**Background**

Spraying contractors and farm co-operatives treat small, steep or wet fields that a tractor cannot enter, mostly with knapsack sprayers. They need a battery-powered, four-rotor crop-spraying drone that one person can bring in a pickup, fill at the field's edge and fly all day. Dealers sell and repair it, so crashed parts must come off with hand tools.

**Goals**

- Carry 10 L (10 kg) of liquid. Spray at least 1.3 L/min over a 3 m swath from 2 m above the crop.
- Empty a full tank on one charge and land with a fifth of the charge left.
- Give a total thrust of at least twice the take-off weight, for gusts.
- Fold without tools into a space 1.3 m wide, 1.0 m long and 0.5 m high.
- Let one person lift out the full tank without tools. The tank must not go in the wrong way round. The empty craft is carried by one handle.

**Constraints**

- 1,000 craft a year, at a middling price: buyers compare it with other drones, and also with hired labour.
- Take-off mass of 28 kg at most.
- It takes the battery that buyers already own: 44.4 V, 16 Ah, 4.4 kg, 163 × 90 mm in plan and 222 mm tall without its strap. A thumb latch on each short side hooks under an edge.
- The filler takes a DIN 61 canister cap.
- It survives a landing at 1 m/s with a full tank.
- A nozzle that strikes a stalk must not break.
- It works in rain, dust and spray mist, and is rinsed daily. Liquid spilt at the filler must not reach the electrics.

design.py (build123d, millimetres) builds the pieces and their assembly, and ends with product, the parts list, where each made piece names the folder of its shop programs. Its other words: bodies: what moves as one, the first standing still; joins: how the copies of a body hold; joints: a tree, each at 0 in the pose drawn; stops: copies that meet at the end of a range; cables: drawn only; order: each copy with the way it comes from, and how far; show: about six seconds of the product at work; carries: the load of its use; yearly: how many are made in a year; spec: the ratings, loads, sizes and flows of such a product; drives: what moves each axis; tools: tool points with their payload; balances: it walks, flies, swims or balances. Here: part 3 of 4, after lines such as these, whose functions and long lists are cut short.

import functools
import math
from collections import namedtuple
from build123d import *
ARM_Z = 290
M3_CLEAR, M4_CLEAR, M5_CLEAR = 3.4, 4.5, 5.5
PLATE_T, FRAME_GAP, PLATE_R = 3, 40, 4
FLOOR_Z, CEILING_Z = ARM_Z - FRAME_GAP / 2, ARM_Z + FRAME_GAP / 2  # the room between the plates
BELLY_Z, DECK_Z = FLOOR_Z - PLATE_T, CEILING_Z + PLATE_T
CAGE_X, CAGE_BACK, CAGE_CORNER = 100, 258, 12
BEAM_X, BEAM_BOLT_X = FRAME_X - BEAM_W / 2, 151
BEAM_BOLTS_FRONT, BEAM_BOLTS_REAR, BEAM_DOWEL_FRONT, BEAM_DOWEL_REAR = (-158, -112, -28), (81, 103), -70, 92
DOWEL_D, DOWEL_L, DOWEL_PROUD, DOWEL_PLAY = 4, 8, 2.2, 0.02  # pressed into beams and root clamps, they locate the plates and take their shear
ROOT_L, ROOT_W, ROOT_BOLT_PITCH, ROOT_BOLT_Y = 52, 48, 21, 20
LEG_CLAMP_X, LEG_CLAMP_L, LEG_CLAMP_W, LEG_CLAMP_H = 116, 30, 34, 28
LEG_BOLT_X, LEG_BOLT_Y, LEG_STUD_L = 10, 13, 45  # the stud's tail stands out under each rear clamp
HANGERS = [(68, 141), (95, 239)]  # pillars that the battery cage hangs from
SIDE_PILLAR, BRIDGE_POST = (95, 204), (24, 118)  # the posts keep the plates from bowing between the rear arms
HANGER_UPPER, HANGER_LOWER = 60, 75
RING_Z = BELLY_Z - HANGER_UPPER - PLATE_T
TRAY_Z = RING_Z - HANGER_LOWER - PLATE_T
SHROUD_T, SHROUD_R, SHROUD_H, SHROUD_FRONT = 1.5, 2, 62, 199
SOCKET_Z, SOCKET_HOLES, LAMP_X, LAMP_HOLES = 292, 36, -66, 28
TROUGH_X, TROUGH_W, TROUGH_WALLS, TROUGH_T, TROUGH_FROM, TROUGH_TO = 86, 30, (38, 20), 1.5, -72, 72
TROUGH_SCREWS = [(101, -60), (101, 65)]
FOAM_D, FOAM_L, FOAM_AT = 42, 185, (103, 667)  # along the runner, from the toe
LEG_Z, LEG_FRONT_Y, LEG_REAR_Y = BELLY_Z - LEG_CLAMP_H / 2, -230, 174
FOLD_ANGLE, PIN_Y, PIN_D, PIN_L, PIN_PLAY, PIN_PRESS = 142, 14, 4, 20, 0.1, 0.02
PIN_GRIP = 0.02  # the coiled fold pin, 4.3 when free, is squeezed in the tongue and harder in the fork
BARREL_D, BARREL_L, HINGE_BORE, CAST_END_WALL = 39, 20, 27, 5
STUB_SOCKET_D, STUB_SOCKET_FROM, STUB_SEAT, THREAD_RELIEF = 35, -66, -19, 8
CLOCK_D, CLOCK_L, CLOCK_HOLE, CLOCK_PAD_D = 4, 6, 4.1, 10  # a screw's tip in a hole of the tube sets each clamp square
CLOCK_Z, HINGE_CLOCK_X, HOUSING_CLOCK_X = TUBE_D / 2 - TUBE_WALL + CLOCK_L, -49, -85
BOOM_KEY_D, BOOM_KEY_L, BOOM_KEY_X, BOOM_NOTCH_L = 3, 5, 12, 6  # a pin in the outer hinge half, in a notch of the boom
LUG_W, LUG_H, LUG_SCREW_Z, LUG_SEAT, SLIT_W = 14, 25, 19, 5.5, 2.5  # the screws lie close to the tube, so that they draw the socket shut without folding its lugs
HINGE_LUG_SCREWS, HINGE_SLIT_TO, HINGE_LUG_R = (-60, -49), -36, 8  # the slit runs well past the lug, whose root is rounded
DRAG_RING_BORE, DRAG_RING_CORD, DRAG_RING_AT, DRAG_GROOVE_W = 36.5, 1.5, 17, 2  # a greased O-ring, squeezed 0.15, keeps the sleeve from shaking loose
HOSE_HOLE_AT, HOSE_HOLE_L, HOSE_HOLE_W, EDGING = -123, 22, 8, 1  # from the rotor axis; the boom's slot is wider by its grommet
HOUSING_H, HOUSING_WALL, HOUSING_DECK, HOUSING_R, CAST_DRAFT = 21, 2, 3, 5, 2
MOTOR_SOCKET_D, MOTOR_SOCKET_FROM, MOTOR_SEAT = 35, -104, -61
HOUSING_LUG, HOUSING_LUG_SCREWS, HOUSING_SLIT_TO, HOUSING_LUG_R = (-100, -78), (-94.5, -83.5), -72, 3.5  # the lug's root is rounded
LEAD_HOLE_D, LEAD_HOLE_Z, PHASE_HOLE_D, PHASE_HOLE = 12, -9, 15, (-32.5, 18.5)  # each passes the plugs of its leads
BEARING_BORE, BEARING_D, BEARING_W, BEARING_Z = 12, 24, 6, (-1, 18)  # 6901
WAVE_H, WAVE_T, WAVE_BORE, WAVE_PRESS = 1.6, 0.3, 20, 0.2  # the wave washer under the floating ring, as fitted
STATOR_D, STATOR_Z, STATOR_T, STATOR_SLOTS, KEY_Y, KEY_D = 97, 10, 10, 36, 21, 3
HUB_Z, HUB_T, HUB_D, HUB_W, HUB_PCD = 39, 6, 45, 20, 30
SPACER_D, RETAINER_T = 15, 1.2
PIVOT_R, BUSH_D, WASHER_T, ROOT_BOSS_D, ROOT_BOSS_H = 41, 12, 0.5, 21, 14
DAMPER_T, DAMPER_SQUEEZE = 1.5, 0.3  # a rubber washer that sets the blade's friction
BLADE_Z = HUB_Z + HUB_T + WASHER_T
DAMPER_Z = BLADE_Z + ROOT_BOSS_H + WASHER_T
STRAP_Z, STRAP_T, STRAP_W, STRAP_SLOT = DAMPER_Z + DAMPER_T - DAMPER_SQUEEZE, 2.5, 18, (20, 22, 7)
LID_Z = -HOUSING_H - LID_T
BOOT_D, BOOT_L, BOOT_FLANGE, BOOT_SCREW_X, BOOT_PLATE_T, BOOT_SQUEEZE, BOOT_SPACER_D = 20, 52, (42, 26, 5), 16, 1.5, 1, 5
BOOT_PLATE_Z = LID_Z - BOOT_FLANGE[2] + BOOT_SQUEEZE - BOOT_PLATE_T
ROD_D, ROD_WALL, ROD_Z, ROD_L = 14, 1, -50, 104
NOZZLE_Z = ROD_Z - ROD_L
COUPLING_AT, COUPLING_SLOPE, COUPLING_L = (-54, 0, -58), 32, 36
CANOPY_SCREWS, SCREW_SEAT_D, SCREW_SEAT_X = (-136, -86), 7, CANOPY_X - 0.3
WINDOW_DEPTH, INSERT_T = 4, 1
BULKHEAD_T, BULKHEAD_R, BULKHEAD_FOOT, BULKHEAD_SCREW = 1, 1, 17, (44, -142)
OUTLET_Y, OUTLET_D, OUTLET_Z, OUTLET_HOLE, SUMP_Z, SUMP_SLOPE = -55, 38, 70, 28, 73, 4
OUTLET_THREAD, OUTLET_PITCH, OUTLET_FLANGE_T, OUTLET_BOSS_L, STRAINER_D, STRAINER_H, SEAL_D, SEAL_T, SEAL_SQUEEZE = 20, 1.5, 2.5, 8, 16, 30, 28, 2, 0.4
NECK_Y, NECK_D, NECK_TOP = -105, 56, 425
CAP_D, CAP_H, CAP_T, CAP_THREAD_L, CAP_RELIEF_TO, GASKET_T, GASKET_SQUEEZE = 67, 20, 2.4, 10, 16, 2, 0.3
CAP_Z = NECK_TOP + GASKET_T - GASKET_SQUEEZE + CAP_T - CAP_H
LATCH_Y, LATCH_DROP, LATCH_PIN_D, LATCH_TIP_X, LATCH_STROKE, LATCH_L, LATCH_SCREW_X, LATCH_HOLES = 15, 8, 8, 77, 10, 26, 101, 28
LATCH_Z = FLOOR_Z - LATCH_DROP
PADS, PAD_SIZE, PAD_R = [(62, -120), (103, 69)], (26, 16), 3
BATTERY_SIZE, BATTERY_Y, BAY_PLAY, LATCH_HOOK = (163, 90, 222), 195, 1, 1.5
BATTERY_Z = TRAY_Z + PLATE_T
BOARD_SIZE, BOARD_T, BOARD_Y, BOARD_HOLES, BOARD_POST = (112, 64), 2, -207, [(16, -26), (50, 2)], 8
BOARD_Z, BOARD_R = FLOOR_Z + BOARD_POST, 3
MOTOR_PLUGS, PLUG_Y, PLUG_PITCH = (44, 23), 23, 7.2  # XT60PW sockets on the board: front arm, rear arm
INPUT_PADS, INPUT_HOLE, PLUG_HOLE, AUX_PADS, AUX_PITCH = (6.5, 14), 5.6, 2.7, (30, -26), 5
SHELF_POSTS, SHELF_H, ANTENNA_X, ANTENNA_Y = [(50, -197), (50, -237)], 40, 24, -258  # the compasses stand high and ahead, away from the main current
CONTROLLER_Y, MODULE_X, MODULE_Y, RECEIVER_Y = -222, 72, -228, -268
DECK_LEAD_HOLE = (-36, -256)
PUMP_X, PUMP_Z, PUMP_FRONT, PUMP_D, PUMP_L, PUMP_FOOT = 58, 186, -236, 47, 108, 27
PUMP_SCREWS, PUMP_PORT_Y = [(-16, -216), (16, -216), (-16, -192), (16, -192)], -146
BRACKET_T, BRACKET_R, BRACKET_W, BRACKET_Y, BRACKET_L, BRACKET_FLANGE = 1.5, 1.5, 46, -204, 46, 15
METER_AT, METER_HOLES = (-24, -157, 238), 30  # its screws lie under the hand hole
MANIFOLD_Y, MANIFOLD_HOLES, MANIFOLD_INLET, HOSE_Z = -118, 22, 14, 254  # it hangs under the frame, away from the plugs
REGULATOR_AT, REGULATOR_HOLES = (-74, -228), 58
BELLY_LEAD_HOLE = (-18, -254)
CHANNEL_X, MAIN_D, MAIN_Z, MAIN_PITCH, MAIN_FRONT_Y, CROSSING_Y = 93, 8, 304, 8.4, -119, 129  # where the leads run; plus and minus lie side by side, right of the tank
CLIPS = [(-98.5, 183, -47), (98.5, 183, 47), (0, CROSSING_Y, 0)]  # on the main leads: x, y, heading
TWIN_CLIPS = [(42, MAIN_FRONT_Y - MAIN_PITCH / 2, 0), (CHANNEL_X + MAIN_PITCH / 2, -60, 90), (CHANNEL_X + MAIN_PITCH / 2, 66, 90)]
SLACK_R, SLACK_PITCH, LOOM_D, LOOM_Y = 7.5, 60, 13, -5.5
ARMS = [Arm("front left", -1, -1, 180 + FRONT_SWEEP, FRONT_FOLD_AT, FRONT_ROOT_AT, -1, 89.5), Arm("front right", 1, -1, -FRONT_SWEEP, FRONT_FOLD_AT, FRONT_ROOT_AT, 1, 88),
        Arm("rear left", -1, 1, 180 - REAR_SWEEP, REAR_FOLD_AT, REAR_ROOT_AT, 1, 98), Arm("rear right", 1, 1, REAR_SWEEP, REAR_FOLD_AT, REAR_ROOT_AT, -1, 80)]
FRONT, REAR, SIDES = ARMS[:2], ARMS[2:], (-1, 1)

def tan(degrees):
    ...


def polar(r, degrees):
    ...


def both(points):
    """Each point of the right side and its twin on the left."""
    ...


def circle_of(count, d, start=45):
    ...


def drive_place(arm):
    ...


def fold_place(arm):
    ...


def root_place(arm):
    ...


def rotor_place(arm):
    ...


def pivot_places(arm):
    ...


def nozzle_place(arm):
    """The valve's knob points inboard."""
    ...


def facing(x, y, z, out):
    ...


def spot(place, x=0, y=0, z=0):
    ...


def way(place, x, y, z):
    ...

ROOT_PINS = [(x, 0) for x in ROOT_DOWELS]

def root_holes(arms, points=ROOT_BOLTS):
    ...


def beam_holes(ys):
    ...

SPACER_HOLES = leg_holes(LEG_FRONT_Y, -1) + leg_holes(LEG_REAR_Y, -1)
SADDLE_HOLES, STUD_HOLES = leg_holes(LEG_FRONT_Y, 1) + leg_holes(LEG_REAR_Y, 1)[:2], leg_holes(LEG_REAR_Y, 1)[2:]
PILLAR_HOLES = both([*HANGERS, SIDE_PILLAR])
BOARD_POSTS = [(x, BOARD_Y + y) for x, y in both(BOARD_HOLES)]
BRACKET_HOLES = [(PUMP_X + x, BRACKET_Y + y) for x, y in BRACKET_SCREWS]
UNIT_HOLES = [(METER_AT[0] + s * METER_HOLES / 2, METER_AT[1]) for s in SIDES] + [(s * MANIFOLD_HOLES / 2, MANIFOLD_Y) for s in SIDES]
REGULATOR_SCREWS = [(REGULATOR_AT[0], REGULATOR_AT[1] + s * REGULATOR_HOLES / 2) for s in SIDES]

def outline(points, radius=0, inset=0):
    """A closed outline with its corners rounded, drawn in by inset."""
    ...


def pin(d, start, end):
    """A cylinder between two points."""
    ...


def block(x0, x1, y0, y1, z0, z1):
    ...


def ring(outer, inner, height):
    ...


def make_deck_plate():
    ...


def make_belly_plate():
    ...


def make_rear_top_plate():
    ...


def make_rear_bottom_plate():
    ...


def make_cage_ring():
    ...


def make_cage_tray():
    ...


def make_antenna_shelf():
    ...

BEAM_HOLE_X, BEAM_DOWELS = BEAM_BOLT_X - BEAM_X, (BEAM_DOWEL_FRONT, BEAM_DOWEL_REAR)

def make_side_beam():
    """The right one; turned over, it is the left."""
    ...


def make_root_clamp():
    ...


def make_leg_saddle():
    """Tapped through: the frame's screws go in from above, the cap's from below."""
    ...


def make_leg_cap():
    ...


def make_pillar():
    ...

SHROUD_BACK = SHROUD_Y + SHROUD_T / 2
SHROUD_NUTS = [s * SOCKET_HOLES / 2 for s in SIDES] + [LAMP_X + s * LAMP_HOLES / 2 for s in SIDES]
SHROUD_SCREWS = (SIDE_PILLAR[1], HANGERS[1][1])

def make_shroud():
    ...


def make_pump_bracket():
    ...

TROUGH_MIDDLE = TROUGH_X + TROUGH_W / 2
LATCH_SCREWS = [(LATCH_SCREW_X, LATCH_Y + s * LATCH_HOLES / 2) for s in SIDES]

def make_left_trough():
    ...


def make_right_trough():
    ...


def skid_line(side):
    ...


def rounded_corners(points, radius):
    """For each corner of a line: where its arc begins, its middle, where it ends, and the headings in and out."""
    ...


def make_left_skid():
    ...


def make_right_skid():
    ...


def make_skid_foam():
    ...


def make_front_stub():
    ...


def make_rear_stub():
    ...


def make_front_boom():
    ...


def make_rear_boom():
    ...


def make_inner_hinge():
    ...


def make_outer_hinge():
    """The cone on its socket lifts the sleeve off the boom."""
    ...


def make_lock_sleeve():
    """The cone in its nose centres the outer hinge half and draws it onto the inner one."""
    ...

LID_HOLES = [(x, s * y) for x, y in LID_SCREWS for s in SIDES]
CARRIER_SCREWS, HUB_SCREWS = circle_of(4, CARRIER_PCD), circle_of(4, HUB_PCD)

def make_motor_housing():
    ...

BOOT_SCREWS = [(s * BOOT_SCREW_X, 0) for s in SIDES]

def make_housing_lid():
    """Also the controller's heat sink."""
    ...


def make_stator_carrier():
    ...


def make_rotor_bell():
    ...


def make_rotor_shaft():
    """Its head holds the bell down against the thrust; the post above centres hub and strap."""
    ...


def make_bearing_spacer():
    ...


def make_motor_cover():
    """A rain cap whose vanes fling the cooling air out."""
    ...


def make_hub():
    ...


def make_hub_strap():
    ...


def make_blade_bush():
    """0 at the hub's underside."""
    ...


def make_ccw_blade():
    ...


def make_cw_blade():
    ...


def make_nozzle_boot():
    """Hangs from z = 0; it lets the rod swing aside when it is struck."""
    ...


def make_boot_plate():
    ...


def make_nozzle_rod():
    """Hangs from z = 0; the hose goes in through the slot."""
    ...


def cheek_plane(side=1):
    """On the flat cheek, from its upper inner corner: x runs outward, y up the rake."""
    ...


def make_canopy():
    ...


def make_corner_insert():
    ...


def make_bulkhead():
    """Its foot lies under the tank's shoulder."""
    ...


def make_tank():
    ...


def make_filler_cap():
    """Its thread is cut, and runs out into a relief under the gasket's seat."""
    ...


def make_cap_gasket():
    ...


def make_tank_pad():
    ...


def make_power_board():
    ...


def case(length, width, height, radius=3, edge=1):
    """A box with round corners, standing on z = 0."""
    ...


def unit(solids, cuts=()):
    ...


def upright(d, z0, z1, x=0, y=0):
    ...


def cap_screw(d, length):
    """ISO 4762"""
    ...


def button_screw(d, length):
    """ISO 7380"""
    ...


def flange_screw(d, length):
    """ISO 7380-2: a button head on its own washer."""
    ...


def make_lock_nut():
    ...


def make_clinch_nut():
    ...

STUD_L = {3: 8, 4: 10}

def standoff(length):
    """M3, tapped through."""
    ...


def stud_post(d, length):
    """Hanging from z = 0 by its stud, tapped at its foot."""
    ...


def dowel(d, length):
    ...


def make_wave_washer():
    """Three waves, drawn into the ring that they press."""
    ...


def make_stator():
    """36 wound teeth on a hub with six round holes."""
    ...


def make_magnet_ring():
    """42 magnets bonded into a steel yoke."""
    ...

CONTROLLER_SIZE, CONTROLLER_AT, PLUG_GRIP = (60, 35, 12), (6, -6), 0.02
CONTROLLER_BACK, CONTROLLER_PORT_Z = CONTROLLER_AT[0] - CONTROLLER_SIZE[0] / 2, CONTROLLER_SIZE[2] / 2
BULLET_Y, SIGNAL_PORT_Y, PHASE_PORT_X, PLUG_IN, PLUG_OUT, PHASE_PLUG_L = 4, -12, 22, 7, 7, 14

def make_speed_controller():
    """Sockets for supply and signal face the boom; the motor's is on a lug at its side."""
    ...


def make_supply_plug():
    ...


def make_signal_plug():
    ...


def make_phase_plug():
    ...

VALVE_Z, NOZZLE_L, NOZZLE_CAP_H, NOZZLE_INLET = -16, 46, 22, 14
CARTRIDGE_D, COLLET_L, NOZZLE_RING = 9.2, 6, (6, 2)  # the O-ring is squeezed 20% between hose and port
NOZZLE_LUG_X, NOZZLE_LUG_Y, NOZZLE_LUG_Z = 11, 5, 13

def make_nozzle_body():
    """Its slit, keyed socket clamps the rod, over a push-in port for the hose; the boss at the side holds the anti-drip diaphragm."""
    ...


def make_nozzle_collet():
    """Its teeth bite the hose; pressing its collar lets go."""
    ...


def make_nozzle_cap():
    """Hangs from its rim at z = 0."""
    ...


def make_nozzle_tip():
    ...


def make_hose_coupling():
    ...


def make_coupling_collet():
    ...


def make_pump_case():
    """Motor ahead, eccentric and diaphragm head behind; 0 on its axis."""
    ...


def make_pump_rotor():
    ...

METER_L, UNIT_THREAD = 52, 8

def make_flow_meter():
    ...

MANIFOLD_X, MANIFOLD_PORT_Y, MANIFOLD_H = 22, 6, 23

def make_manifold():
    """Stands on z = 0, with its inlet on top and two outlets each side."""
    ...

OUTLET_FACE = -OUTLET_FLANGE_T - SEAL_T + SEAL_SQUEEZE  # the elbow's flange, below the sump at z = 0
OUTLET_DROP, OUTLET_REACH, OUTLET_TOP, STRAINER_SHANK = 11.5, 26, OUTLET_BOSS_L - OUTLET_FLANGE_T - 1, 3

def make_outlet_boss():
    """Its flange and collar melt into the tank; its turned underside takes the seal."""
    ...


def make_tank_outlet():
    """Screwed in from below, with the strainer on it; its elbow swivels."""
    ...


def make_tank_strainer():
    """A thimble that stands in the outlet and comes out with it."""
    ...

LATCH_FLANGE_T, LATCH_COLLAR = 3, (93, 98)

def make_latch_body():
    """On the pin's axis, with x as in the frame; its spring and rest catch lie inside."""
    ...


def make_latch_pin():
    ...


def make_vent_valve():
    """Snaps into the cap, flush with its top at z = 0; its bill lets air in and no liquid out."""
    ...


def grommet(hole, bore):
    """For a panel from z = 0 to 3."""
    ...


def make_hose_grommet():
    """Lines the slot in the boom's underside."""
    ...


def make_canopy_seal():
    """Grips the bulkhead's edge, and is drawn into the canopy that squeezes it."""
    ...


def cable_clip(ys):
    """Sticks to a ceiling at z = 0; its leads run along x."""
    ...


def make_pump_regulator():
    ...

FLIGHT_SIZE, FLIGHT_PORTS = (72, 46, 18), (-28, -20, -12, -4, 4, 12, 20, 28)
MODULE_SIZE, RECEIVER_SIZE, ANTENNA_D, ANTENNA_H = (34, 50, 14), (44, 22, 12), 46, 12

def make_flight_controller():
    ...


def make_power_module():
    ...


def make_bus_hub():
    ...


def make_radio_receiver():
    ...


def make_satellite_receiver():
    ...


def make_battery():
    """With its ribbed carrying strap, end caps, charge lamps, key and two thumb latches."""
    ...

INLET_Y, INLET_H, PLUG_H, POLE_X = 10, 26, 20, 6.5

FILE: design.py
def make_battery_socket():
    """On the shroud's rear face, y = 0, mouth upward."""
    return unit([block(-SOCKET_HOLES / 2 - 4, SOCKET_HOLES / 2 + 4, 0, 3, -7, 7), block(-14, 14, 1, INLET_Y + 7, -INLET_H / 2, INLET_H / 2)],
                [block(-12, 12, INLET_Y - 5, INLET_Y + 5, 1, INLET_H), *(pin(M3_CLEAR, (s * SOCKET_HOLES / 2, 0, 0), (s * SOCKET_HOLES / 2, 3, 0)) for s in SIDES)])


def make_battery_plug():
    return unit([block(-12 - PLUG_GRIP, 12 + PLUG_GRIP, -5 - PLUG_GRIP, 5 + PLUG_GRIP, 1 - INLET_H / 2, 0), case(28, 14, PLUG_H)])


def make_charge_plug():
    return unit([Pos(0, 0, -22) * case(24, 12, 22), Pos(0, 0, -34) * case(20, 9, 14)], [upright(5, -34, -26, s * 5) for s in SIDES])


def make_status_lamp():
    return unit([block(-LAMP_HOLES / 2 - 4, LAMP_HOLES / 2 + 4, 0, 3, -6, 6), Plane.XZ.reverse().location * case(20, 30, 9), pin(7, (0, 8, -4), (0, 10.5, -4))],
                [pin(M3_CLEAR, (s * LAMP_HOLES / 2, 0, 0), (s * LAMP_HOLES / 2, 3, 0)) for s in SIDES])


XT_W, XT_H, XT_L, XT_FROM = 15.6, 8.2, 16, 3


def xt_section(inset, y0, y1):
    """Keyed by two cut corners."""
    w, h = XT_W / 2, XT_H
    face = outline([(-w, 0), (w - 2.5, 0), (w, 2.5), (w, h - 2.5), (w - 2.5, h), (-w, h)], 0, inset).face()
    return Solid.extrude(Plane.XZ.offset(-y0) * face, (0, y1 - y0, 0))


def make_motor_socket():
    return unit([xt_section(0, XT_FROM, XT_FROM + XT_L)], [xt_section(0.8, XT_FROM + XT_L / 2, XT_FROM + XT_L)])


def make_motor_plug():
    return unit([xt_section(0.8 - PLUG_GRIP, XT_FROM + XT_L / 2, XT_FROM + XT_L), xt_section(0, XT_FROM + XT_L, XT_FROM + 1.5 * XT_L)])


# ================================================================ where the pieces sit
UP, DOWN, OVER = Vector(0, 0, 1), Vector(0, 0, -1), Rot(180, 0, 0)
DRIVES, FOLDS, ROTORS = ([place(arm) for arm in ARMS] for place in (drive_place, fold_place, rotor_place))
PIVOT_PLACES = [place for arm in ARMS for place in pivot_places(arm)]
NOZZLES, ROOTS = ([place(arm) for arm in ARMS] for place in (nozzle_place, root_place))
COUPLINGS = [place * Pos(COUPLING_AT) * Rot(0, 90 + COUPLING_SLOPE, 0) for place in DRIVES]
LEG_CLAMPS = [Pos(x, y, LEG_Z) for x, y in both([(LEG_CLAMP_X, LEG_FRONT_Y), (LEG_CLAMP_X, LEG_REAR_Y)])]
FRAME_BOLTS, BEAM_BOLTS, BEAM_PINS = root_holes(ARMS), beam_holes(BEAM_BOLTS_FRONT + BEAM_BOLTS_REAR), beam_holes(BEAM_DOWELS)
LATCHES = [Pos(0, LATCH_Y, LATCH_Z) * Rot(0, 0, 90 - 90 * s) for s in SIDES]
CONTROLLERS = [place * Pos(0, 0, CONTROLLER_PORT_Z - HOUSING_H) for place in DRIVES]
BOARD_TOP, SHELF_Z = BOARD_Z + BOARD_T, DECK_Z + SHELF_H
BOARD_PLUGS = [Pos(x, BOARD_Y + y, BOARD_TOP) for x, y in both([(x, PLUG_Y) for x in MOTOR_PLUGS])]
MAIN_PLUG = Vector(0, SHROUD_BACK + INLET_Y, SOCKET_Z + INLET_H / 2)
CHARGE_PLUG = Location(Plane((-234, 229, 206), x_dir=(0, 1, 0), z_dir=(0.5, 0, 1)))


def at(points, z, turn=Rot()):
    return [Pos(x, y, z) * turn for x, y in points]


def each(places, offsets):
    return [place * offset for place in places for offset in offsets]


def runner_place(side):
    toe, heel = skid_line(side)[2:4]
    return facing(*toe, heel - toe)


def insert_place(side):
    plane = cheek_plane(side)
    return plane.offset(-side * WINDOW_DEPTH - INSERT_T * (side < 0)).location


if __name__ == "__main__":
    root_clamp, saddle, leg_cap, pillar, foam, pad, insert = make_root_clamp(), make_leg_saddle(), make_leg_cap(), make_pillar(), make_skid_foam(), make_tank_pad(), make_corner_insert()
    beam, front_stub, rear_stub, front_boom, rear_boom = make_side_beam(), make_front_stub(), make_rear_stub(), make_front_boom(), make_rear_boom()
    inner_hinge, outer_hinge, sleeve, fold_pin = make_inner_hinge(), make_outer_hinge(), make_lock_sleeve(), ring(PIN_D + PIN_GRIP, 2.4, PIN_L)
    housing, lid, controller, carrier, stator, key = make_motor_housing(), make_housing_lid(), make_speed_controller(), make_stator_carrier(), make_stator(), dowel(KEY_D, 14)
    inner_ring, outer_ring, spacer = ring(15.8, BEARING_BORE, BEARING_W), ring(BEARING_D, 16.4, BEARING_W), make_bearing_spacer()
    bell, magnets, shaft, cover, retainer = make_rotor_bell(), make_magnet_ring(), make_rotor_shaft(), make_motor_cover(), ring(15, 5.3, RETAINER_T)
    hub, strap, bush, washer, cw_blade, ccw_blade = make_hub(), make_hub_strap(), make_blade_bush(), ring(HUB_W, BUSH_D, WASHER_T), make_cw_blade(), make_ccw_blade()
    boot, boot_plate, rod, nozzle, nozzle_cap, tip = make_nozzle_boot(), make_boot_plate(), make_nozzle_rod(), make_nozzle_body(), make_nozzle_cap(), make_nozzle_tip()
    coupling, collet, socket, plug, antenna = make_hose_coupling(), make_coupling_collet(), make_motor_socket(), make_motor_plug(), make_satellite_receiver()
    frame_spacer, board_post, shelf_post, upper_hanger, lower_hanger = stud_post(3, FRAME_GAP), standoff(BOARD_POST), standoff(SHELF_H), stud_post(4, HANGER_UPPER), stud_post(4, HANGER_LOWER)
    m3x20, m3x12, m4x16, m5x12, lock_nut, clinch_nut = cap_screw(3, 20), cap_screw(3, 12), cap_screw(4, 16), cap_screw(5, 12), make_lock_nut(), make_clinch_nut()
    f3x10, f4x10, clock_screw, frame_dowel, boom_key = flange_screw(3, 10), flange_screw(4, 10), flange_screw(CLOCK_D, CLOCK_L), dowel(DOWEL_D, DOWEL_L), dowel(BOOM_KEY_D, BOOM_KEY_L)
    latch_body, latch_pin, bridge_post, wave_washer, hose_grommet = make_latch_body(), make_latch_pin(), standoff(FRAME_GAP), make_wave_washer(), make_hose_grommet()
    supply_plug, signal_plug, phase_plug, nozzle_collet, nozzle_ring = make_supply_plug(), make_signal_plug(), make_phase_plug(), make_nozzle_collet(), Torus(sum(NOZZLE_RING) / 2, NOZZLE_RING[1] / 2)
    b3x6, b3x8, b3x12, b4x8, b4x10, b5x10 = (button_screw(*size) for size in ((3, 6), (3, 8), (3, 12), (4, 8), (4, 10), (5, 10)))
    cable_bush, plate_grommet, phase_grommet = ring(LEAD_HOLE_D - 0.1, LEAD_HOLE_D - 1.6, 7), grommet(LEAD_HOLE_D, 8), grommet(PHASE_HOLE_D, 11)
    clip, twin_clip, drag_ring = cable_clip([0]), cable_clip([s * MAIN_PITCH / 2 for s in SIDES]), Torus((DRAG_RING_BORE + DRAG_RING_CORD) / 2, DRAG_RING_CORD / 2)
    damper, boot_spacer, b3x10, cap_z = ring(HUB_W, BUSH_D, DAMPER_T), ring(BOOT_SPACER_D, 3.2, BOOT_FLANGE[2] - BOOT_SQUEEZE), button_screw(3, 10), 6 - NOZZLE_L
    assembly = Compound(children=[
        Pos(0, 0, BELLY_Z) * make_belly_plate(),  # Belly plate-1
        Pos(0, 0, CEILING_Z) * make_deck_plate(),  # Deck plate-1
        Pos(0, 0, BELLY_Z) * make_rear_bottom_plate(),  # Rear bottom plate-1
        Pos(0, 0, CEILING_Z) * make_rear_top_plate(),  # Rear top plate-1
        *[Pos(s * BEAM_X, 0, ARM_Z) * Rot(0, 90 - 90 * s, 0) * beam for s in SIDES],  # Side beam
        *[p * frame_dowel for p in at(BEAM_PINS, FLOOR_Z - DOWEL_PROUD) + at(BEAM_PINS, CEILING_Z + DOWEL_PROUD, OVER)],  # Beam dowel
        *[p * f4x10 for p in at(BEAM_BOLTS, BELLY_Z, OVER) + at(BEAM_BOLTS, DECK_Z)],  # Beam screw
        *[p * root_clamp for p in ROOTS],  # Root clamp
        *[p * frame_dowel for p in at(root_holes(ARMS, ROOT_PINS), FLOOR_Z - DOWEL_PROUD)],  # Root dowel
        *[p * f3x10 for p in at(FRAME_BOLTS, BELLY_Z, OVER) + at(FRAME_BOLTS, DECK_Z)],  # Frame bolt
        *[p * bridge_post for p in at(both([BRIDGE_POST]), FLOOR_Z)],  # Bridge post
        *[p * b3x8 for p in at(both([BRIDGE_POST]), BELLY_Z, OVER) + at(both([BRIDGE_POST]), DECK_Z)],  # Bridge screw
        Pos(-TROUGH_MIDDLE, 0, FLOOR_Z) * make_left_trough(),  # Left trough-1
        Pos(TROUGH_MIDDLE, 0, FLOOR_Z) * make_right_trough(),  # Right trough-1
        *[Pos(s * x, y, FLOOR_Z + TROUGH_T) * clinch_nut for s in SIDES for x, y in TROUGH_SCREWS + LATCH_SCREWS],  # Trough nut
        *[p * b3x6 for p in at(both(TROUGH_SCREWS), BELLY_Z, OVER)],  # Trough screw
        *[p * latch_body for p in LATCHES],  # Latch body
        *[p * latch_pin for p in LATCHES],  # Latch pin
        *[Pos(s * x, y, FLOOR_Z - LATCH_FLANGE_T) * OVER * b3x6 for s in SIDES for x, y in LATCH_SCREWS],  # Latch screw
        Pos() * make_left_skid(),  # Left skid-1
        Pos() * make_right_skid(),  # Right skid-1
        *[runner_place(s) * Pos(0, 0, along) * foam for s in SIDES for along in FOAM_AT],  # Skid foam
        *[p * saddle for p in LEG_CLAMPS],  # Leg saddle
        *[p * OVER * leg_cap for p in LEG_CLAMPS],  # Leg cap
        *[p * m3x20 for p in at(SPACER_HOLES + SADDLE_HOLES, BELLY_Z - LEG_CLAMP_H, OVER)],  # Leg bolt
        *[p * b3x8 for p in at(SADDLE_HOLES, FLOOR_Z)],  # Saddle screw
        *[p * cap_screw(3, LEG_STUD_L) for p in at(STUD_HOLES, FLOOR_Z)],  # Leg stud
        *[p * lock_nut for p in at(STUD_HOLES, BELLY_Z - LEG_CLAMP_H, OVER)],  # Leg nut
        *[p * frame_spacer for p in at(SPACER_HOLES, FLOOR_Z, OVER)],  # Frame spacer
        *[p * b3x8 for p in at(SPACER_HOLES, DECK_Z)],  # Spacer screw
        *[p * pillar for p in at(PILLAR_HOLES, ARM_Z)],  # Pillar
        *[p * b4x10 for p in at(PILLAR_HOLES, DECK_Z) + at(both([SIDE_PILLAR]), BELLY_Z, OVER)],  # Pillar screw
        *[p * upper_hanger for p in at(both(HANGERS), BELLY_Z)],  # Upper hanger
        Pos(0, 0, RING_Z) * make_cage_ring(),  # Cage ring-1
        *[p * lower_hanger for p in at(both(HANGERS), RING_Z)],  # Lower hanger

        Pos(0, 0, TRAY_Z) * make_cage_tray(),  # Cage tray-1
        *[p * b4x10 for p in at(both(HANGERS), TRAY_Z, OVER)],  # Tray screw
        Pos() * make_shroud(),  # Shroud-1
        *[facing(s * (CAGE_X + SHROUD_T), y, ARM_Z, (s, 0, 0)) * b3x8 for s in SIDES for y in SHROUD_SCREWS],  # Shroud screw
        *[facing(x, SHROUD_BACK - SHROUD_T, SOCKET_Z, (0, -1, 0)) * clinch_nut for x in SHROUD_NUTS],  # Shroud nut
        Pos(0, SHROUD_BACK, SOCKET_Z) * make_battery_socket(),  # Battery socket-1
        Pos(LAMP_X, SHROUD_BACK, SOCKET_Z) * make_status_lamp(),  # Status lamp-1
        *[facing(x, SHROUD_BACK + 3, SOCKET_Z, (0, 1, 0)) * b3x8 for x in SHROUD_NUTS],  # Panel screw
        Pos(0, BATTERY_Y, BATTERY_Z) * make_battery(),  # Battery-1
        Pos(MAIN_PLUG) * make_battery_plug(),  # Battery plug-1
        CHARGE_PLUG * make_charge_plug(),  # Charge plug-1
        Pos(0, BOARD_Y, BOARD_Z) * make_power_board(),  # Power board-1
        *[p * socket for p in BOARD_PLUGS],  # Motor socket
        *[p * plug for p in BOARD_PLUGS],  # Motor plug
        *[p * board_post for p in at(BOARD_POSTS, FLOOR_Z)],  # Board post
        *[p * b3x6 for p in at(BOARD_POSTS, BELLY_Z, OVER) + at(BOARD_POSTS, BOARD_TOP)],  # Board screw
        *[p * plate_grommet for p in at([BELLY_LEAD_HOLE], BELLY_Z) + at([DECK_LEAD_HOLE], CEILING_Z)],  # Plate grommet
        *[Pos(x, y, CEILING_Z) * Rot(0, 0, turn) * clip for x, y, turn in CLIPS],  # Cable clip
        *[Pos(x, y, CEILING_Z) * Rot(0, 0, turn) * twin_clip for x, y, turn in TWIN_CLIPS],  # Twin clip
        Pos(0, CONTROLLER_Y, DECK_Z) * make_flight_controller(),  # Flight controller-1
        Pos(-MODULE_X, MODULE_Y, DECK_Z) * make_power_module(),  # Power module-1
        Pos(MODULE_X, MODULE_Y, DECK_Z) * make_bus_hub(),  # Bus hub-1
        Pos(0, RECEIVER_Y, DECK_Z) * make_radio_receiver(),  # Radio receiver-1
        *[p * shelf_post for p in at(both(SHELF_POSTS), DECK_Z)],  # Shelf post
        Pos(0, 0, SHELF_Z) * make_antenna_shelf(),  # Antenna shelf-1
        *[p * b3x8 for p in at(both(SHELF_POSTS), CEILING_Z, OVER) + at(both(SHELF_POSTS), SHELF_Z + PLATE_T)],  # Shelf screw
        *[Pos(s * ANTENNA_X, ANTENNA_Y, SHELF_Z + PLATE_T) * antenna for s in SIDES],  # Satellite receiver
        Pos(PUMP_X, BRACKET_Y, PUMP_Z + PUMP_FOOT) * make_pump_bracket(),  # Pump bracket-1
        *[p * clinch_nut for p in at(BRACKET_HOLES, BELLY_Z - BRACKET_T, OVER)],  # Bracket nut
        *[p * b3x8 for p in at(BRACKET_HOLES, FLOOR_Z)],  # Bracket screw
        Pos(PUMP_X, 0, PUMP_Z) * make_pump_case(),  # Pump case-1
        Pos(PUMP_X, 0, PUMP_Z) * make_pump_rotor(),  # Pump rotor-1
        *[Pos(PUMP_X + x, y, PUMP_Z + PUMP_FOOT + BRACKET_T) * b3x8 for x, y in PUMP_SCREWS],  # Pump screw
        Pos(METER_AT) * make_flow_meter(),  # Flow meter-1
        Pos(0, MANIFOLD_Y, BELLY_Z) * OVER * make_manifold(),  # Manifold-1
        *[p * b3x10 for p in at(UNIT_HOLES, FLOOR_Z)],  # Plumbing screw
        Pos(*REGULATOR_AT, BELLY_Z) * OVER * make_pump_regulator(),  # Pump regulator-1
        *[p * b3x12 for p in at(REGULATOR_SCREWS, BELLY_Z - 3, OVER)],  # Regulator screw
        *[p * lock_nut for p in at(REGULATOR_SCREWS, FLOOR_Z)],  # Regulator nut
        Pos() * make_bulkhead(),  # Bulkhead-1
        *[p * clinch_nut for p in at(both([BULKHEAD_SCREW]), DECK_Z + BULKHEAD_T)],  # Bulkhead nut
        *[p * b3x6 for p in at(both([BULKHEAD_SCREW]), CEILING_Z, OVER)],  # Bulkhead screw
        Pos() * make_canopy_seal(),  # Canopy seal-1
        Pos() * make_canopy(),  # Canopy-1
        *[insert_place(s) * insert for s in SIDES],  # Corner insert
        *[facing(s * SCREW_SEAT_X, y, ARM_Z, (s, 0, 0)) * b3x12 for s in SIDES for y in CANOPY_SCREWS],  # Canopy screw
        *[p * pad for p in at(both(PADS), DECK_Z)],  # Tank pad
        Pos() * make_tank(),  # Tank-1
        Pos(0, OUTLET_Y, OUTLET_Z) * make_outlet_boss(),  # Outlet boss-1
        Pos(0, OUTLET_Y, OUTLET_Z) * make_tank_outlet(),  # Tank outlet-1
        Pos(0, OUTLET_Y, OUTLET_Z) * make_tank_strainer(),  # Tank strainer-1
        Pos(0, OUTLET_Y, OUTLET_Z + OUTLET_FACE) * ring(SEAL_D, OUTLET_THREAD, SEAL_T),  # Strainer seal-1
        Pos(0, NECK_Y, CAP_Z) * make_filler_cap(),  # Filler cap-1
        Pos(0, NECK_Y, NECK_TOP - GASKET_SQUEEZE) * make_cap_gasket(),  # Cap gasket-1
        Pos(0, NECK_Y, CAP_Z + CAP_H) * make_vent_valve(),  # Vent valve-1
        *[drive_place(arm) * Pos(STUB_SEAT - arm.fold_at, 0, 0) * front_stub for arm in FRONT],  # Front stub
        *[drive_place(arm) * Pos(STUB_SEAT - arm.fold_at, 0, 0) * rear_stub for arm in REAR],  # Rear stub
        *[p * inner_hinge for p in FOLDS],  # Inner hinge
        *[p * m3x12 for p in each(FOLDS, [facing(x, LUG_SEAT, LUG_SCREW_Z, (0, 1, 0)) for x in HINGE_LUG_SCREWS])],  # Hinge screw
        *[p * clock_screw for p in each(FOLDS, [Pos(HINGE_CLOCK_X, 0, -CLOCK_Z) * OVER]) + each(DRIVES, [Pos(HOUSING_CLOCK_X, 0, CLOCK_Z)])],  # Clocking screw
        *[p * Pos(0, PIN_Y, -PIN_L / 2) * fold_pin for p in FOLDS],  # Fold pin
        *[p * outer_hinge for p in FOLDS],  # Outer hinge
        *[p * Pos(BOOM_KEY_X, 0, BARREL_D / 2 - BOOM_KEY_L - 0.3) * boom_key for p in FOLDS],  # Boom key
        *[p * facing(DRAG_RING_AT, 0, 0, (1, 0, 0)) * drag_ring for p in FOLDS],  # Drag ring
        *[p * sleeve for p in FOLDS],  # Lock sleeve
        *[drive_place(arm) * Pos(MOTOR_SEAT, 0, 0) * front_boom for arm in FRONT],  # Front boom
        *[drive_place(arm) * Pos(MOTOR_SEAT, 0, 0) * rear_boom for arm in REAR],  # Rear boom
        *[p * Pos(HOSE_HOLE_AT, 0, 0) * hose_grommet for p in DRIVES],  # Hose grommet
        *[p * housing for p in DRIVES],  # Motor housing
        *[p * m3x12 for p in each(DRIVES, [facing(x, LUG_SEAT, -LUG_SCREW_Z, (0, 1, 0)) for x in HOUSING_LUG_SCREWS])],  # Housing screw
        *[p * facing(MOTOR_SEAT, 0, LEAD_HOLE_Z, (1, 0, 0)) * cable_bush for p in DRIVES],  # Cable bush
        *[p * Pos(*PHASE_HOLE, -HOUSING_DECK) * phase_grommet for p in DRIVES],  # Phase grommet
        *[p * carrier for p in DRIVES],  # Stator carrier
        *[p * b4x8 for p in each(DRIVES, at(CARRIER_SCREWS, -HOUSING_DECK, OVER))],  # Carrier screw
        *[p * Pos(0, KEY_Y, 0) * key for p in DRIVES],  # Stator dowel
        *[p * stator for p in DRIVES],  # Stator
        *[p * Pos(0, 0, z) * outer_ring for p in DRIVES for z in BEARING_Z],  # Bearing outer ring
        *[p * Pos(0, 0, z) * inner_ring for p in DRIVES for z in BEARING_Z],  # Bearing inner ring
        *[p * Pos(0, 0, BEARING_Z[0] + BEARING_W) * spacer for p in DRIVES],  # Bearing spacer
        *[p * Pos(0, 0, BEARING_Z[1] - WAVE_H) * wave_washer for p in DRIVES],  # Wave washer
        *[p * bell for p in ROTORS],  # Rotor bell
        *[p * magnets for p in ROTORS],  # Magnet ring
        *[p * shaft for p in ROTORS],  # Rotor shaft
        *[p * Pos(0, 0, BEARING_Z[0] - RETAINER_T) * retainer for p in ROTORS],  # Shaft washer
        *[p * Pos(0, 0, BEARING_Z[0] - RETAINER_T) * OVER * b5x10 for p in ROTORS],  # Shaft screw
        *[p * cover for p in ROTORS],  # Motor cover
        *[p * Pos(0, 0, HUB_Z) * hub for p in ROTORS],  # Hub
        *[p * m4x16 for p in each(ROTORS, at(HUB_SCREWS, HUB_Z + HUB_T))],  # Hub screw
        *[p * Pos(0, 0, HUB_Z) * bush for p in PIVOT_PLACES],  # Blade bush
        *[p * Pos(0, 0, z) * washer for z in (HUB_Z + HUB_T, DAMPER_Z - WASHER_T) for p in PIVOT_PLACES],  # Blade washer
        *[p * Pos(0, 0, DAMPER_Z) * damper for p in PIVOT_PLACES],  # Blade damper
        *[p * Pos(0, 0, BLADE_Z) * cw_blade for arm in ARMS if arm.hand > 0 for p in pivot_places(arm)],  # CW blade
        *[p * Pos(0, 0, BLADE_Z) * ccw_blade for arm in ARMS if arm.hand < 0 for p in pivot_places(arm)],  # CCW blade
        *[p * Pos(0, 0, STRAP_Z) * strap for p in ROTORS],  # Hub strap
        *[p * Pos(0, 0, STRAP_Z + STRAP_T) * m5x12 for p in PIVOT_PLACES],  # Blade bolt
        *[p * Pos(0, 0, LID_Z) * lid for p in DRIVES],  # Housing lid
        *[p * Pos(0, 0, -HOUSING_H) * controller for p in DRIVES],  # Speed controller
        *[p * Pos(CONTROLLER_BACK, s * BULLET_Y, 0) * supply_plug for p in CONTROLLERS for s in SIDES],  # Supply plug
        *[p * Pos(CONTROLLER_BACK, SIGNAL_PORT_Y, 0) * signal_plug for p in CONTROLLERS],  # Signal plug
        *[p * Pos(PHASE_PORT_X, PHASE_HOLE[1], 0) * phase_plug for p in CONTROLLERS],  # Phase plug
        *[p * b3x8 for p in each(DRIVES, at(LID_HOLES, LID_Z, OVER))],  # Lid screw
        *[p * Pos(0, 0, LID_Z) * boot for p in DRIVES],  # Nozzle boot
        *[p * boot_spacer for p in each(DRIVES, at(BOOT_SCREWS, BOOT_PLATE_Z + BOOT_PLATE_T))],  # Boot spacer
        *[p * Pos(0, 0, BOOT_PLATE_Z) * boot_plate for p in DRIVES],  # Boot plate
        *[p * b3x12 for p in each(DRIVES, at(BOOT_SCREWS, BOOT_PLATE_Z, OVER))],  # Boot screw
        *[p * Pos(0, 0, ROD_Z) * rod for p in DRIVES],  # Nozzle rod
        *[p * nozzle for p in NOZZLES],  # Nozzle body
        *[p * nozzle_collet for p in NOZZLES],  # Nozzle collet
        *[p * Pos(0, 0, -COLLET_L - 1.3) * nozzle_ring for p in NOZZLES],  # Nozzle seal
        *[p * facing(NOZZLE_LUG_X, NOZZLE_LUG_Y, NOZZLE_LUG_Z, (0, 1, 0)) * b3x10 for p in NOZZLES],  # Nozzle screw
        *[p * Pos(0, 0, cap_z) * nozzle_cap for p in NOZZLES],  # Nozzle cap
        *[p * Pos(0, 0, cap_z) * tip for p in NOZZLES],  # Nozzle tip
        *[p * coupling for p in COUPLINGS],  # Hose coupling
        *[p * Pos(0, 0, z) * collet for p in COUPLINGS for z in (-COUPLING_L / 2, COUPLING_L / 2 - 3)],  # Coupling collet
    ])


# ================================================================ cables and hoses
def lead(d, finish, *stretches):
    """A cable through the corners of its stretches (body, place, points), each corner rounded to over three diameters."""
    stops = [(body, spot(place, *p)) for body, place, points in stretches for p in points]
    points = [p for _, p in stops]
    through = [(stops[0][0], points[0], (points[1] - points[0]).normalized())]
    for (body, _), a, b, (start, middle, end, into, out) in zip(stops[1:], points, points[2:], rounded_corners(points, 3.02 * d)):
        bend = into.get_angle(out)
        through += [(body, middle, (into + out).normalized())] if bend < 3 or bend < 45 and (b - a).length < SLACK_PITCH / 2 else [(body, start, into), *[(body, middle, (into + out).normalized())] * (bend > 60), (body, end, out)]
    through.append((stops[-1][0], points[-1], (points[-1] - points[-2]).normalized()))
    return {"d": d, "finish": finish, "through": [[body, [round(v, 2) for v in p], [round(v, 4) for v in heading]] for body, p, heading in through]}


def on_frame(*points):
    return "frame", Pos(), points


RED, BLACK, HOSE = "red rubber", "black rubber", "clear"
POWER_D, PHASE_D, SIGNAL_D, SUPPLY_HOSE_D, ARM_HOSE_D = 4, 4, 2.4, 8, 6  # 12 AWG to and from each controller; the main pair is 6 AWG
POWER_LANE, SIGNAL_LANE, HOSE_LANE, LOOM_L = (2.1, 1.4), (0, 4.2), (0, -3.2), 50  # across and up from the middle of an arm's bundle
FLIGHT_BACK, FLIGHT_Z = CONTROLLER_Y + FLIGHT_SIZE[1] / 2 - 1, DECK_Z + FLIGHT_SIZE[2] / 2
MODULE_BACK, MODULE_Z = MODULE_Y + MODULE_SIZE[1] / 2 - 1, DECK_Z + MODULE_SIZE[2] / 2


def coiled(x0, x1, across, height):
    """A lead lying in an open coil along a tube: the slack that folding draws out."""
    steps = int(6 * (x1 - x0) / SLACK_PITCH)
    return [Vector(x0 + (x1 - x0) * k / steps, across, height) + Vector(0, *polar(SLACK_R * min(1, k / 3, (steps - k) / 3), 60 * k)) for k in range(steps + 1)]


def up_the_arm(arm, across, height, body_end, motor_end):
    """The stretches of a lead from its corners in the frame, through stub, fold joint and boom, to its corners in the drive unit."""
    place, mouth, fold, aside = drive_place(arm), -arm.root_at - ROOT_L / 2, -arm.fold_at, across + arm.hand * LOOM_Y
    return [on_frame(*body_end), ("frame", place, [*coiled(mouth + 6, fold - LOOM_L, across, height), (fold - LOOM_L / 2, aside, height)]),
            (f"{arm.name} arm", place, [(fold + LOOM_L / 2, aside, height), *coiled(fold + LOOM_L, HOSE_HOLE_AT - 32, across, height), *motor_end])]


def off_the_stub(arm, across, height, x=None, y=None):
    """Where a lead's line through the stub meets a given x or y."""
    p, d = spot(drive_place(arm), 0, across, height), way(drive_place(arm), 1, 0, 0)
    return tuple(p + d * ((arm.sx * x - p.X) / d.X if y is None else (y - p.Y) / d.Y))


def arm_leads(arm):
    s, rear, place, body = arm.sx, arm in REAR, drive_place(arm), f"{arm.name} arm"
    leads, plug_y, plug_z = [], BOARD_Y + PLUG_Y + XT_FROM + 1.5 * XT_L, BOARD_TOP + XT_H / 2
    port_x, port_z, height = CONTROLLER_BACK - PLUG_OUT, CONTROLLER_PORT_Z - HOUSING_H, POWER_LANE[1]
    for pole, finish in ((1, RED), (-1, BLACK)):
        x, out = MOTOR_PLUGS[rear] - s * pole * PLUG_PITCH / 2, -s * pole
        across, lane = pole * POWER_LANE[0], CHANNEL_X + 2.2 * out
        if rear:
            start = [(s * x, plug_y, plug_z), (s * x, plug_y + 6, plug_z), (s * x, -136, 292), (s * x, -113 - 2.2 * out, 292), (s * (66 + out), -113 - 2.2 * out, 292), (s * lane, -85 - out, 292), off_the_stub(arm, across, height, x=lane)]
        else:
            start = [(s * x, plug_y, plug_z), (s * x, plug_y + 4, plug_z), off_the_stub(arm, across, height, x=x)]
        end = [(-108, across, height), (-74, across, LEAD_HOLE_Z - 1.6), (-49, across, LEAD_HOLE_Z - 1.6), (port_x - 5, pole * BULLET_Y, port_z), (port_x, pole * BULLET_Y, port_z)]
        leads.append(lead(POWER_D, finish, *up_the_arm(arm, across, height, start, end)))
    port = s * -FLIGHT_PORTS[rear]
    start = [(port, FLIGHT_BACK, FLIGHT_Z), (port, -180, FLIGHT_Z), (port, -168, 297)]
    start += [(port, -112, 297), (s * 66, -112, 297), (s * CHANNEL_X, -85, 297), off_the_stub(arm, *SIGNAL_LANE, x=CHANNEL_X)] if rear else [(port, -140, 297), off_the_stub(arm, *SIGNAL_LANE, x=70)]
    end = [(-108, *SIGNAL_LANE), (-74, 0, LEAD_HOLE_Z + 2.4), (-49, 0, LEAD_HOLE_Z + 2.4), (port_x - 7, SIGNAL_PORT_Y, port_z), (port_x, SIGNAL_PORT_Y, port_z)]
    leads.append(lead(SIGNAL_D, BLACK, *up_the_arm(arm, *SIGNAL_LANE, start, end)))
    for x, y in circle_of(3, 4.8, 0):
        x, y, z = PHASE_HOLE[0] + x, PHASE_HOLE[1] + y, port_z + x
        leads.append(lead(PHASE_D, BLACK, (body, place, [(PHASE_PORT_X - PHASE_PLUG_L, y, z), (x, y, z), (x, y, STATOR_Z - 2.5)])))
    y, low = MANIFOLD_Y + MANIFOLD_PORT_Y * (1 if rear else -1), HOSE_LANE[1]
    start = [(s * MANIFOLD_X, y, HOSE_Z)]
    start += [(s * 36, y, HOSE_Z), (s * 64, y - 2, 284), (s * CHANNEL_X, -85, 284), off_the_stub(arm, *HOSE_LANE, x=CHANNEL_X)] if rear else [(*off_the_stub(arm, *HOSE_LANE, y=y)[:2], HOSE_Z), off_the_stub(arm, *HOSE_LANE, x=82)]
    reach = lambda z: COUPLING_AT[0] + (COUPLING_AT[2] - z) / tan(COUPLING_SLOPE)
    upper, lower = ((reach(z), 0, z) for z in (COUPLING_AT[2] + 1, COUPLING_AT[2] - 1))
    leads.append(lead(ARM_HOSE_D, HOSE, *up_the_arm(arm, *HOSE_LANE, start, [(reach(low), 0, low), upper])))
    leads.append(lead(ARM_HOSE_D, HOSE, (body, place, [lower, (0, 0, COUPLING_AT[2] + COUPLING_AT[0] * tan(COUPLING_SLOPE)), (0, 0, NOZZLE_Z - NOZZLE_INLET)])))
    # a braided sleeve holds the bundle together across the fold
    return [*leads, lead(LOOM_D, "black fabric", *((half, fold_place(arm), [(k * LOOM_L / 2, LOOM_Y, 0)]) for half, k in (("frame", -1), (body, 1))))]


def body_leads():
    leads, battery_top, battery_back = [], BATTERY_Z + BATTERY_SIZE[2], BATTERY_Y + BATTERY_SIZE[1] / 2
    for s, finish in ((1, RED), (-1, BLACK)):
        x, y = s * POLE_X, MAIN_PLUG.Y
        leads.append(lead(6.5, finish, on_frame((x, battery_back - 8, battery_top - 4), (x, y, battery_top - 4), (x, y, MAIN_PLUG.Z + PLUG_H))))
        # minus crosses ahead of the battery and joins plus
        out, pad_y = (s > 0) * MAIN_PITCH, BOARD_Y + INPUT_PADS[1]
        tail = [(x, y, SOCKET_Z - INLET_H / 2), (x, y, 244), (s * 66, y, 236), (s * 110, y - 2, 262), (s * 108, 228, MAIN_Z), (s * 107, 192, MAIN_Z), (s * 90, 174, MAIN_Z)]
        crossing = [(91, 150), (65.5, 123.5)] if s > 0 else [(-90, CROSSING_Y), (48, CROSSING_Y)]
        pair = [(CHANNEL_X + out, 84 + 0.4 * out), (CHANNEL_X + out, -84 - 0.4 * out), (58 + 0.4 * out, MAIN_FRONT_Y - out), (s * MAIN_PITCH / 2, MAIN_FRONT_Y - out), (s * MAIN_PITCH / 2, -160), (x, pad_y)]
        leads.append(lead(MAIN_D, BLACK, on_frame(*tail, *((*p, MAIN_Z) for p in crossing + pair), (x, pad_y, BOARD_TOP - 1))))
        end = spot(CHARGE_PLUG, s * 3.4)
        leads.append(lead(6, BLACK, on_frame((-BATTERY_SIZE[0] / 2, 213 + s * 4, 331), (-132, 213 + s * 4, 331), (-186, 223 + s * 3.4, 288), tuple(spot(CHARGE_PLUG, s * 3.4, 0, 30)), tuple(end))))
        pad_y, (hole_x, hole_y) = BOARD_Y + AUX_PADS[1], DECK_LEAD_HOLE
        x, nose = -AUX_PADS[0] + s * AUX_PITCH / 2, MODULE_Y - MODULE_SIZE[1] / 2
        leads.append(lead(2, finish, on_frame((x, pad_y, BOARD_TOP), (x, pad_y, 296), (hole_x + s * 1.2, hole_y, 296), (hole_x + s * 1.2, hole_y, MODULE_Z + s * 2), (hole_x - 14, hole_y - 10, MODULE_Z + s * 2),
                                              (-MODULE_X + 8, hole_y - 12, MODULE_Z + s * 2), (-MODULE_X + 8, nose, MODULE_Z + s * 2))))
        (hole_x, hole_y), x, side = BELLY_LEAD_HOLE, s * AUX_PITCH / 2, REGULATOR_AT[0] + 17
        leads.append(lead(2, finish, on_frame((x, pad_y, BOARD_TOP), (x, pad_y, 292), (hole_x + s * 1.2, hole_y + 1.8, 292), (hole_x + s * 1.2, hole_y + 1.8, 256 - s * 1.5), (hole_x - 10, -238, 256 - s * 1.5), (side, -238, 256 - s * 1.5))))
        leads.append(lead(2, finish, on_frame((side, -216 + s * 2, 252), (-10, -216 + s * 2, 252), (14, -216 + s * 2, PUMP_Z), (PUMP_X - PUMP_D / 2, -216 + s * 2, PUMP_Z))))
        x, z = s * ANTENNA_X, SHELF_Z + PLATE_T + 4
        port = MODULE_X + 9 * s
        leads.append(lead(SIGNAL_D, BLACK, on_frame((x, ANTENNA_Y + ANTENNA_D / 2, z), (x, -176 - 4 * s, z), (port, -176 - 4 * s, MODULE_Z + 18), (port, -186, MODULE_Z), (port, MODULE_BACK, MODULE_Z))))
    front, (hole_x, hole_y) = FLIGHT_BACK - FLIGHT_SIZE[1] + 1, BELLY_LEAD_HOLE
    signals = [[(-MODULE_X, MODULE_BACK, MODULE_Z), (-MODULE_X, -188, MODULE_Z), (-50, -188, 330), (FLIGHT_PORTS[2], -188, 330), (FLIGHT_PORTS[2], FLIGHT_BACK, FLIGHT_Z)],
               [(MODULE_X, MODULE_BACK, MODULE_Z), (MODULE_X, -190, MODULE_Z), (50, -188, 330), (FLIGHT_PORTS[5], -188, 330), (FLIGHT_PORTS[5], FLIGHT_BACK, FLIGHT_Z)],
               [(0, RECEIVER_Y + RECEIVER_SIZE[1] / 2 - 1, DECK_Z + 6), (0, front, DECK_Z + 6)],
               [(REGULATOR_AT[0] + 17, -230, 249), (hole_x - 1.4, -230, 249), (hole_x - 1.4, hole_y - 1.6, 249), (hole_x - 1.4, hole_y - 1.6, 300), (-14, -225, 300), (-14, -172, 300), (-14, -172, FLIGHT_Z + 2), (FLIGHT_PORTS[3], FLIGHT_BACK, FLIGHT_Z)],
               [(METER_AT[0], METER_AT[1] - 15, 258), (METER_AT[0], -222, 258), (hole_x + 4, -238, 246), (hole_x + 1.4, hole_y - 1.6, 246), (hole_x + 1.4, hole_y - 1.6, 300), (14, -225, 300), (14, -172, 300), (14, -172, FLIGHT_Z + 2), (FLIGHT_PORTS[4], FLIGHT_BACK, FLIGHT_Z)],
               [(LAMP_X, SHROUD_BACK + 5, SOCKET_Z - 15), (LAMP_X, SHROUD_BACK + 5, 266), (-103.5, SHROUD_BACK + 1, 270), (-103.5, 192, 278), (-90, 174, 276), (-88, 140, 276), (-70, 116, 276), (-CHANNEL_X, 84, 276), (-CHANNEL_X, -84, 276),
                (-84, -125, 276), (-80, -160, 276), (-60, -176, 276), (-60, -176, 300), (-58, -176, 322), (-58, -192, MODULE_Z), (-60, MODULE_BACK, MODULE_Z)]]
    hose_z, meter_x, meter_y, meter_z = OUTLET_Z - OUTLET_DROP, *METER_AT
    hoses = [[(0, OUTLET_Y - OUTLET_REACH, hose_z), (0, -116, hose_z), (0, PUMP_PORT_Y, PUMP_Z), (PUMP_X - 30, PUMP_PORT_Y, PUMP_Z)],
             [(PUMP_X, PUMP_PORT_Y, PUMP_Z + 27), (PUMP_X, PUMP_PORT_Y, meter_z + 2), (18, meter_y, meter_z), (meter_x + METER_L / 2, meter_y, meter_z)],
             [(meter_x - METER_L / 2, meter_y, meter_z), (-78, meter_y, meter_z), (-78, MANIFOLD_Y, 206), (0, MANIFOLD_Y, 206), (0, MANIFOLD_Y, BELLY_Z - MANIFOLD_H)]]
    return leads + [lead(SIGNAL_D, BLACK, on_frame(*p)) for p in signals] + [lead(SUPPLY_HOSE_D, HOSE, on_frame(*p)) for p in hoses]


# ================================================================ product
def names(piece, count, first=1):
    return [f"{piece}-{n}" for n in range(first, first + count)]


def of(arm, piece, count=1, skip=0):
    """That arm's copies of a piece that every arm has."""
    return names(piece, count, skip + ARMS.index(arm) * count + 1)


def one(arm, piece):
    return of(arm, piece)[0]


def tube_of(arm, kind):
    return f"{'Rear' if arm in REAR else 'Front'} {kind}-{ARMS.index(arm) % 2 + 1}"


def blades_of(arm):
    return names("CW blade" if arm.hand > 0 else "CCW blade", 2, 1 + 2 * (arm in REAR))


def made(name, material, finish, **more):
    return {name: {"folder": name.lower().replace(" ", "_"), "material": material, "finish": finish, **more}}


def bought(name, what, finish="black plastic", **more):
    return {name: {"bought": what, "finish": finish, **more}}


def standard(size, *pieces, finish="stainless steel"):
    return {name: {"bought": size, "finish": finish} for name in pieces}


def thread(d, pitch, start, end, male=False):
    return {"male": male, "d": d, "pitch": pitch, "from": list(start), "to": list(end)}


def m3_holes(points, z0, z1):
    return [thread(3, 0.5, (x, y, z0), (x, y, z1)) for x, y in points]


def flanged(name, d, pitch, length):
    return bought(name, f"stainless flanged button screw, ISO 7380-2, M{d} x {length}, with locking patch", "stainless steel", material="stainless steel 304", threads=[thread(d, pitch, (0, 0, 0), (0, 0, -length), True)])


def hex_post(name, length):
    return bought(name, f"aluminium hex standoff M3 x {length}, female-female", "black anodised aluminium", material="aluminium", threads=m3_holes([(0, 0)], 0, length))


def studded_post(name, d, pitch, length, metal="aluminium", finish="black anodised aluminium"):
    return bought(name, f"{metal} hex standoff M{d} x {length}, male-female", finish, material=metal,
                  threads=[thread(d, pitch, (0, 0, 0), (0, 0, STUD_L[d]), True), thread(d, pitch, (0, 0, -length), (0, 0, STUD_L[d] - length))])


LAMINATE, AL, SHEET_AL, CAST_AL, NYLON = "phenolic laminate", "aluminium 6061-T6", "aluminium 5052-H32", "aluminium A380", "PA6-GF30"
CARBON, ANODISED, PAINTED, MOULDED, BLACK_STAINLESS = "#1d1e20 plastic", "#222326 anodised aluminium", "#232427 paint", "#242528 plastic", "blackened stainless steel"
MOTOR_KIT, NOZZLE_UNIT = "frameless outrunner motor 9710, 100 rpm/V, 48 V 2700 W", "spray nozzle with 6 mm push-in port, anti-drip valve, bayonet cap and 110-01 flat fan tip, 0.38 L/min at 2.76 bar"
PUMP_UNIT, COUPLING_UNIT = "diaphragm pump with motor, 12 V 25 W, 3 L/min, 4.8 bar", "push-in straight coupling for 6 mm hose"
LATCH_UNIT = "flanged index plunger with rest position, stainless pin 8 mm, stroke 10 mm, spring 8 to 20 N"
PIECES = {}
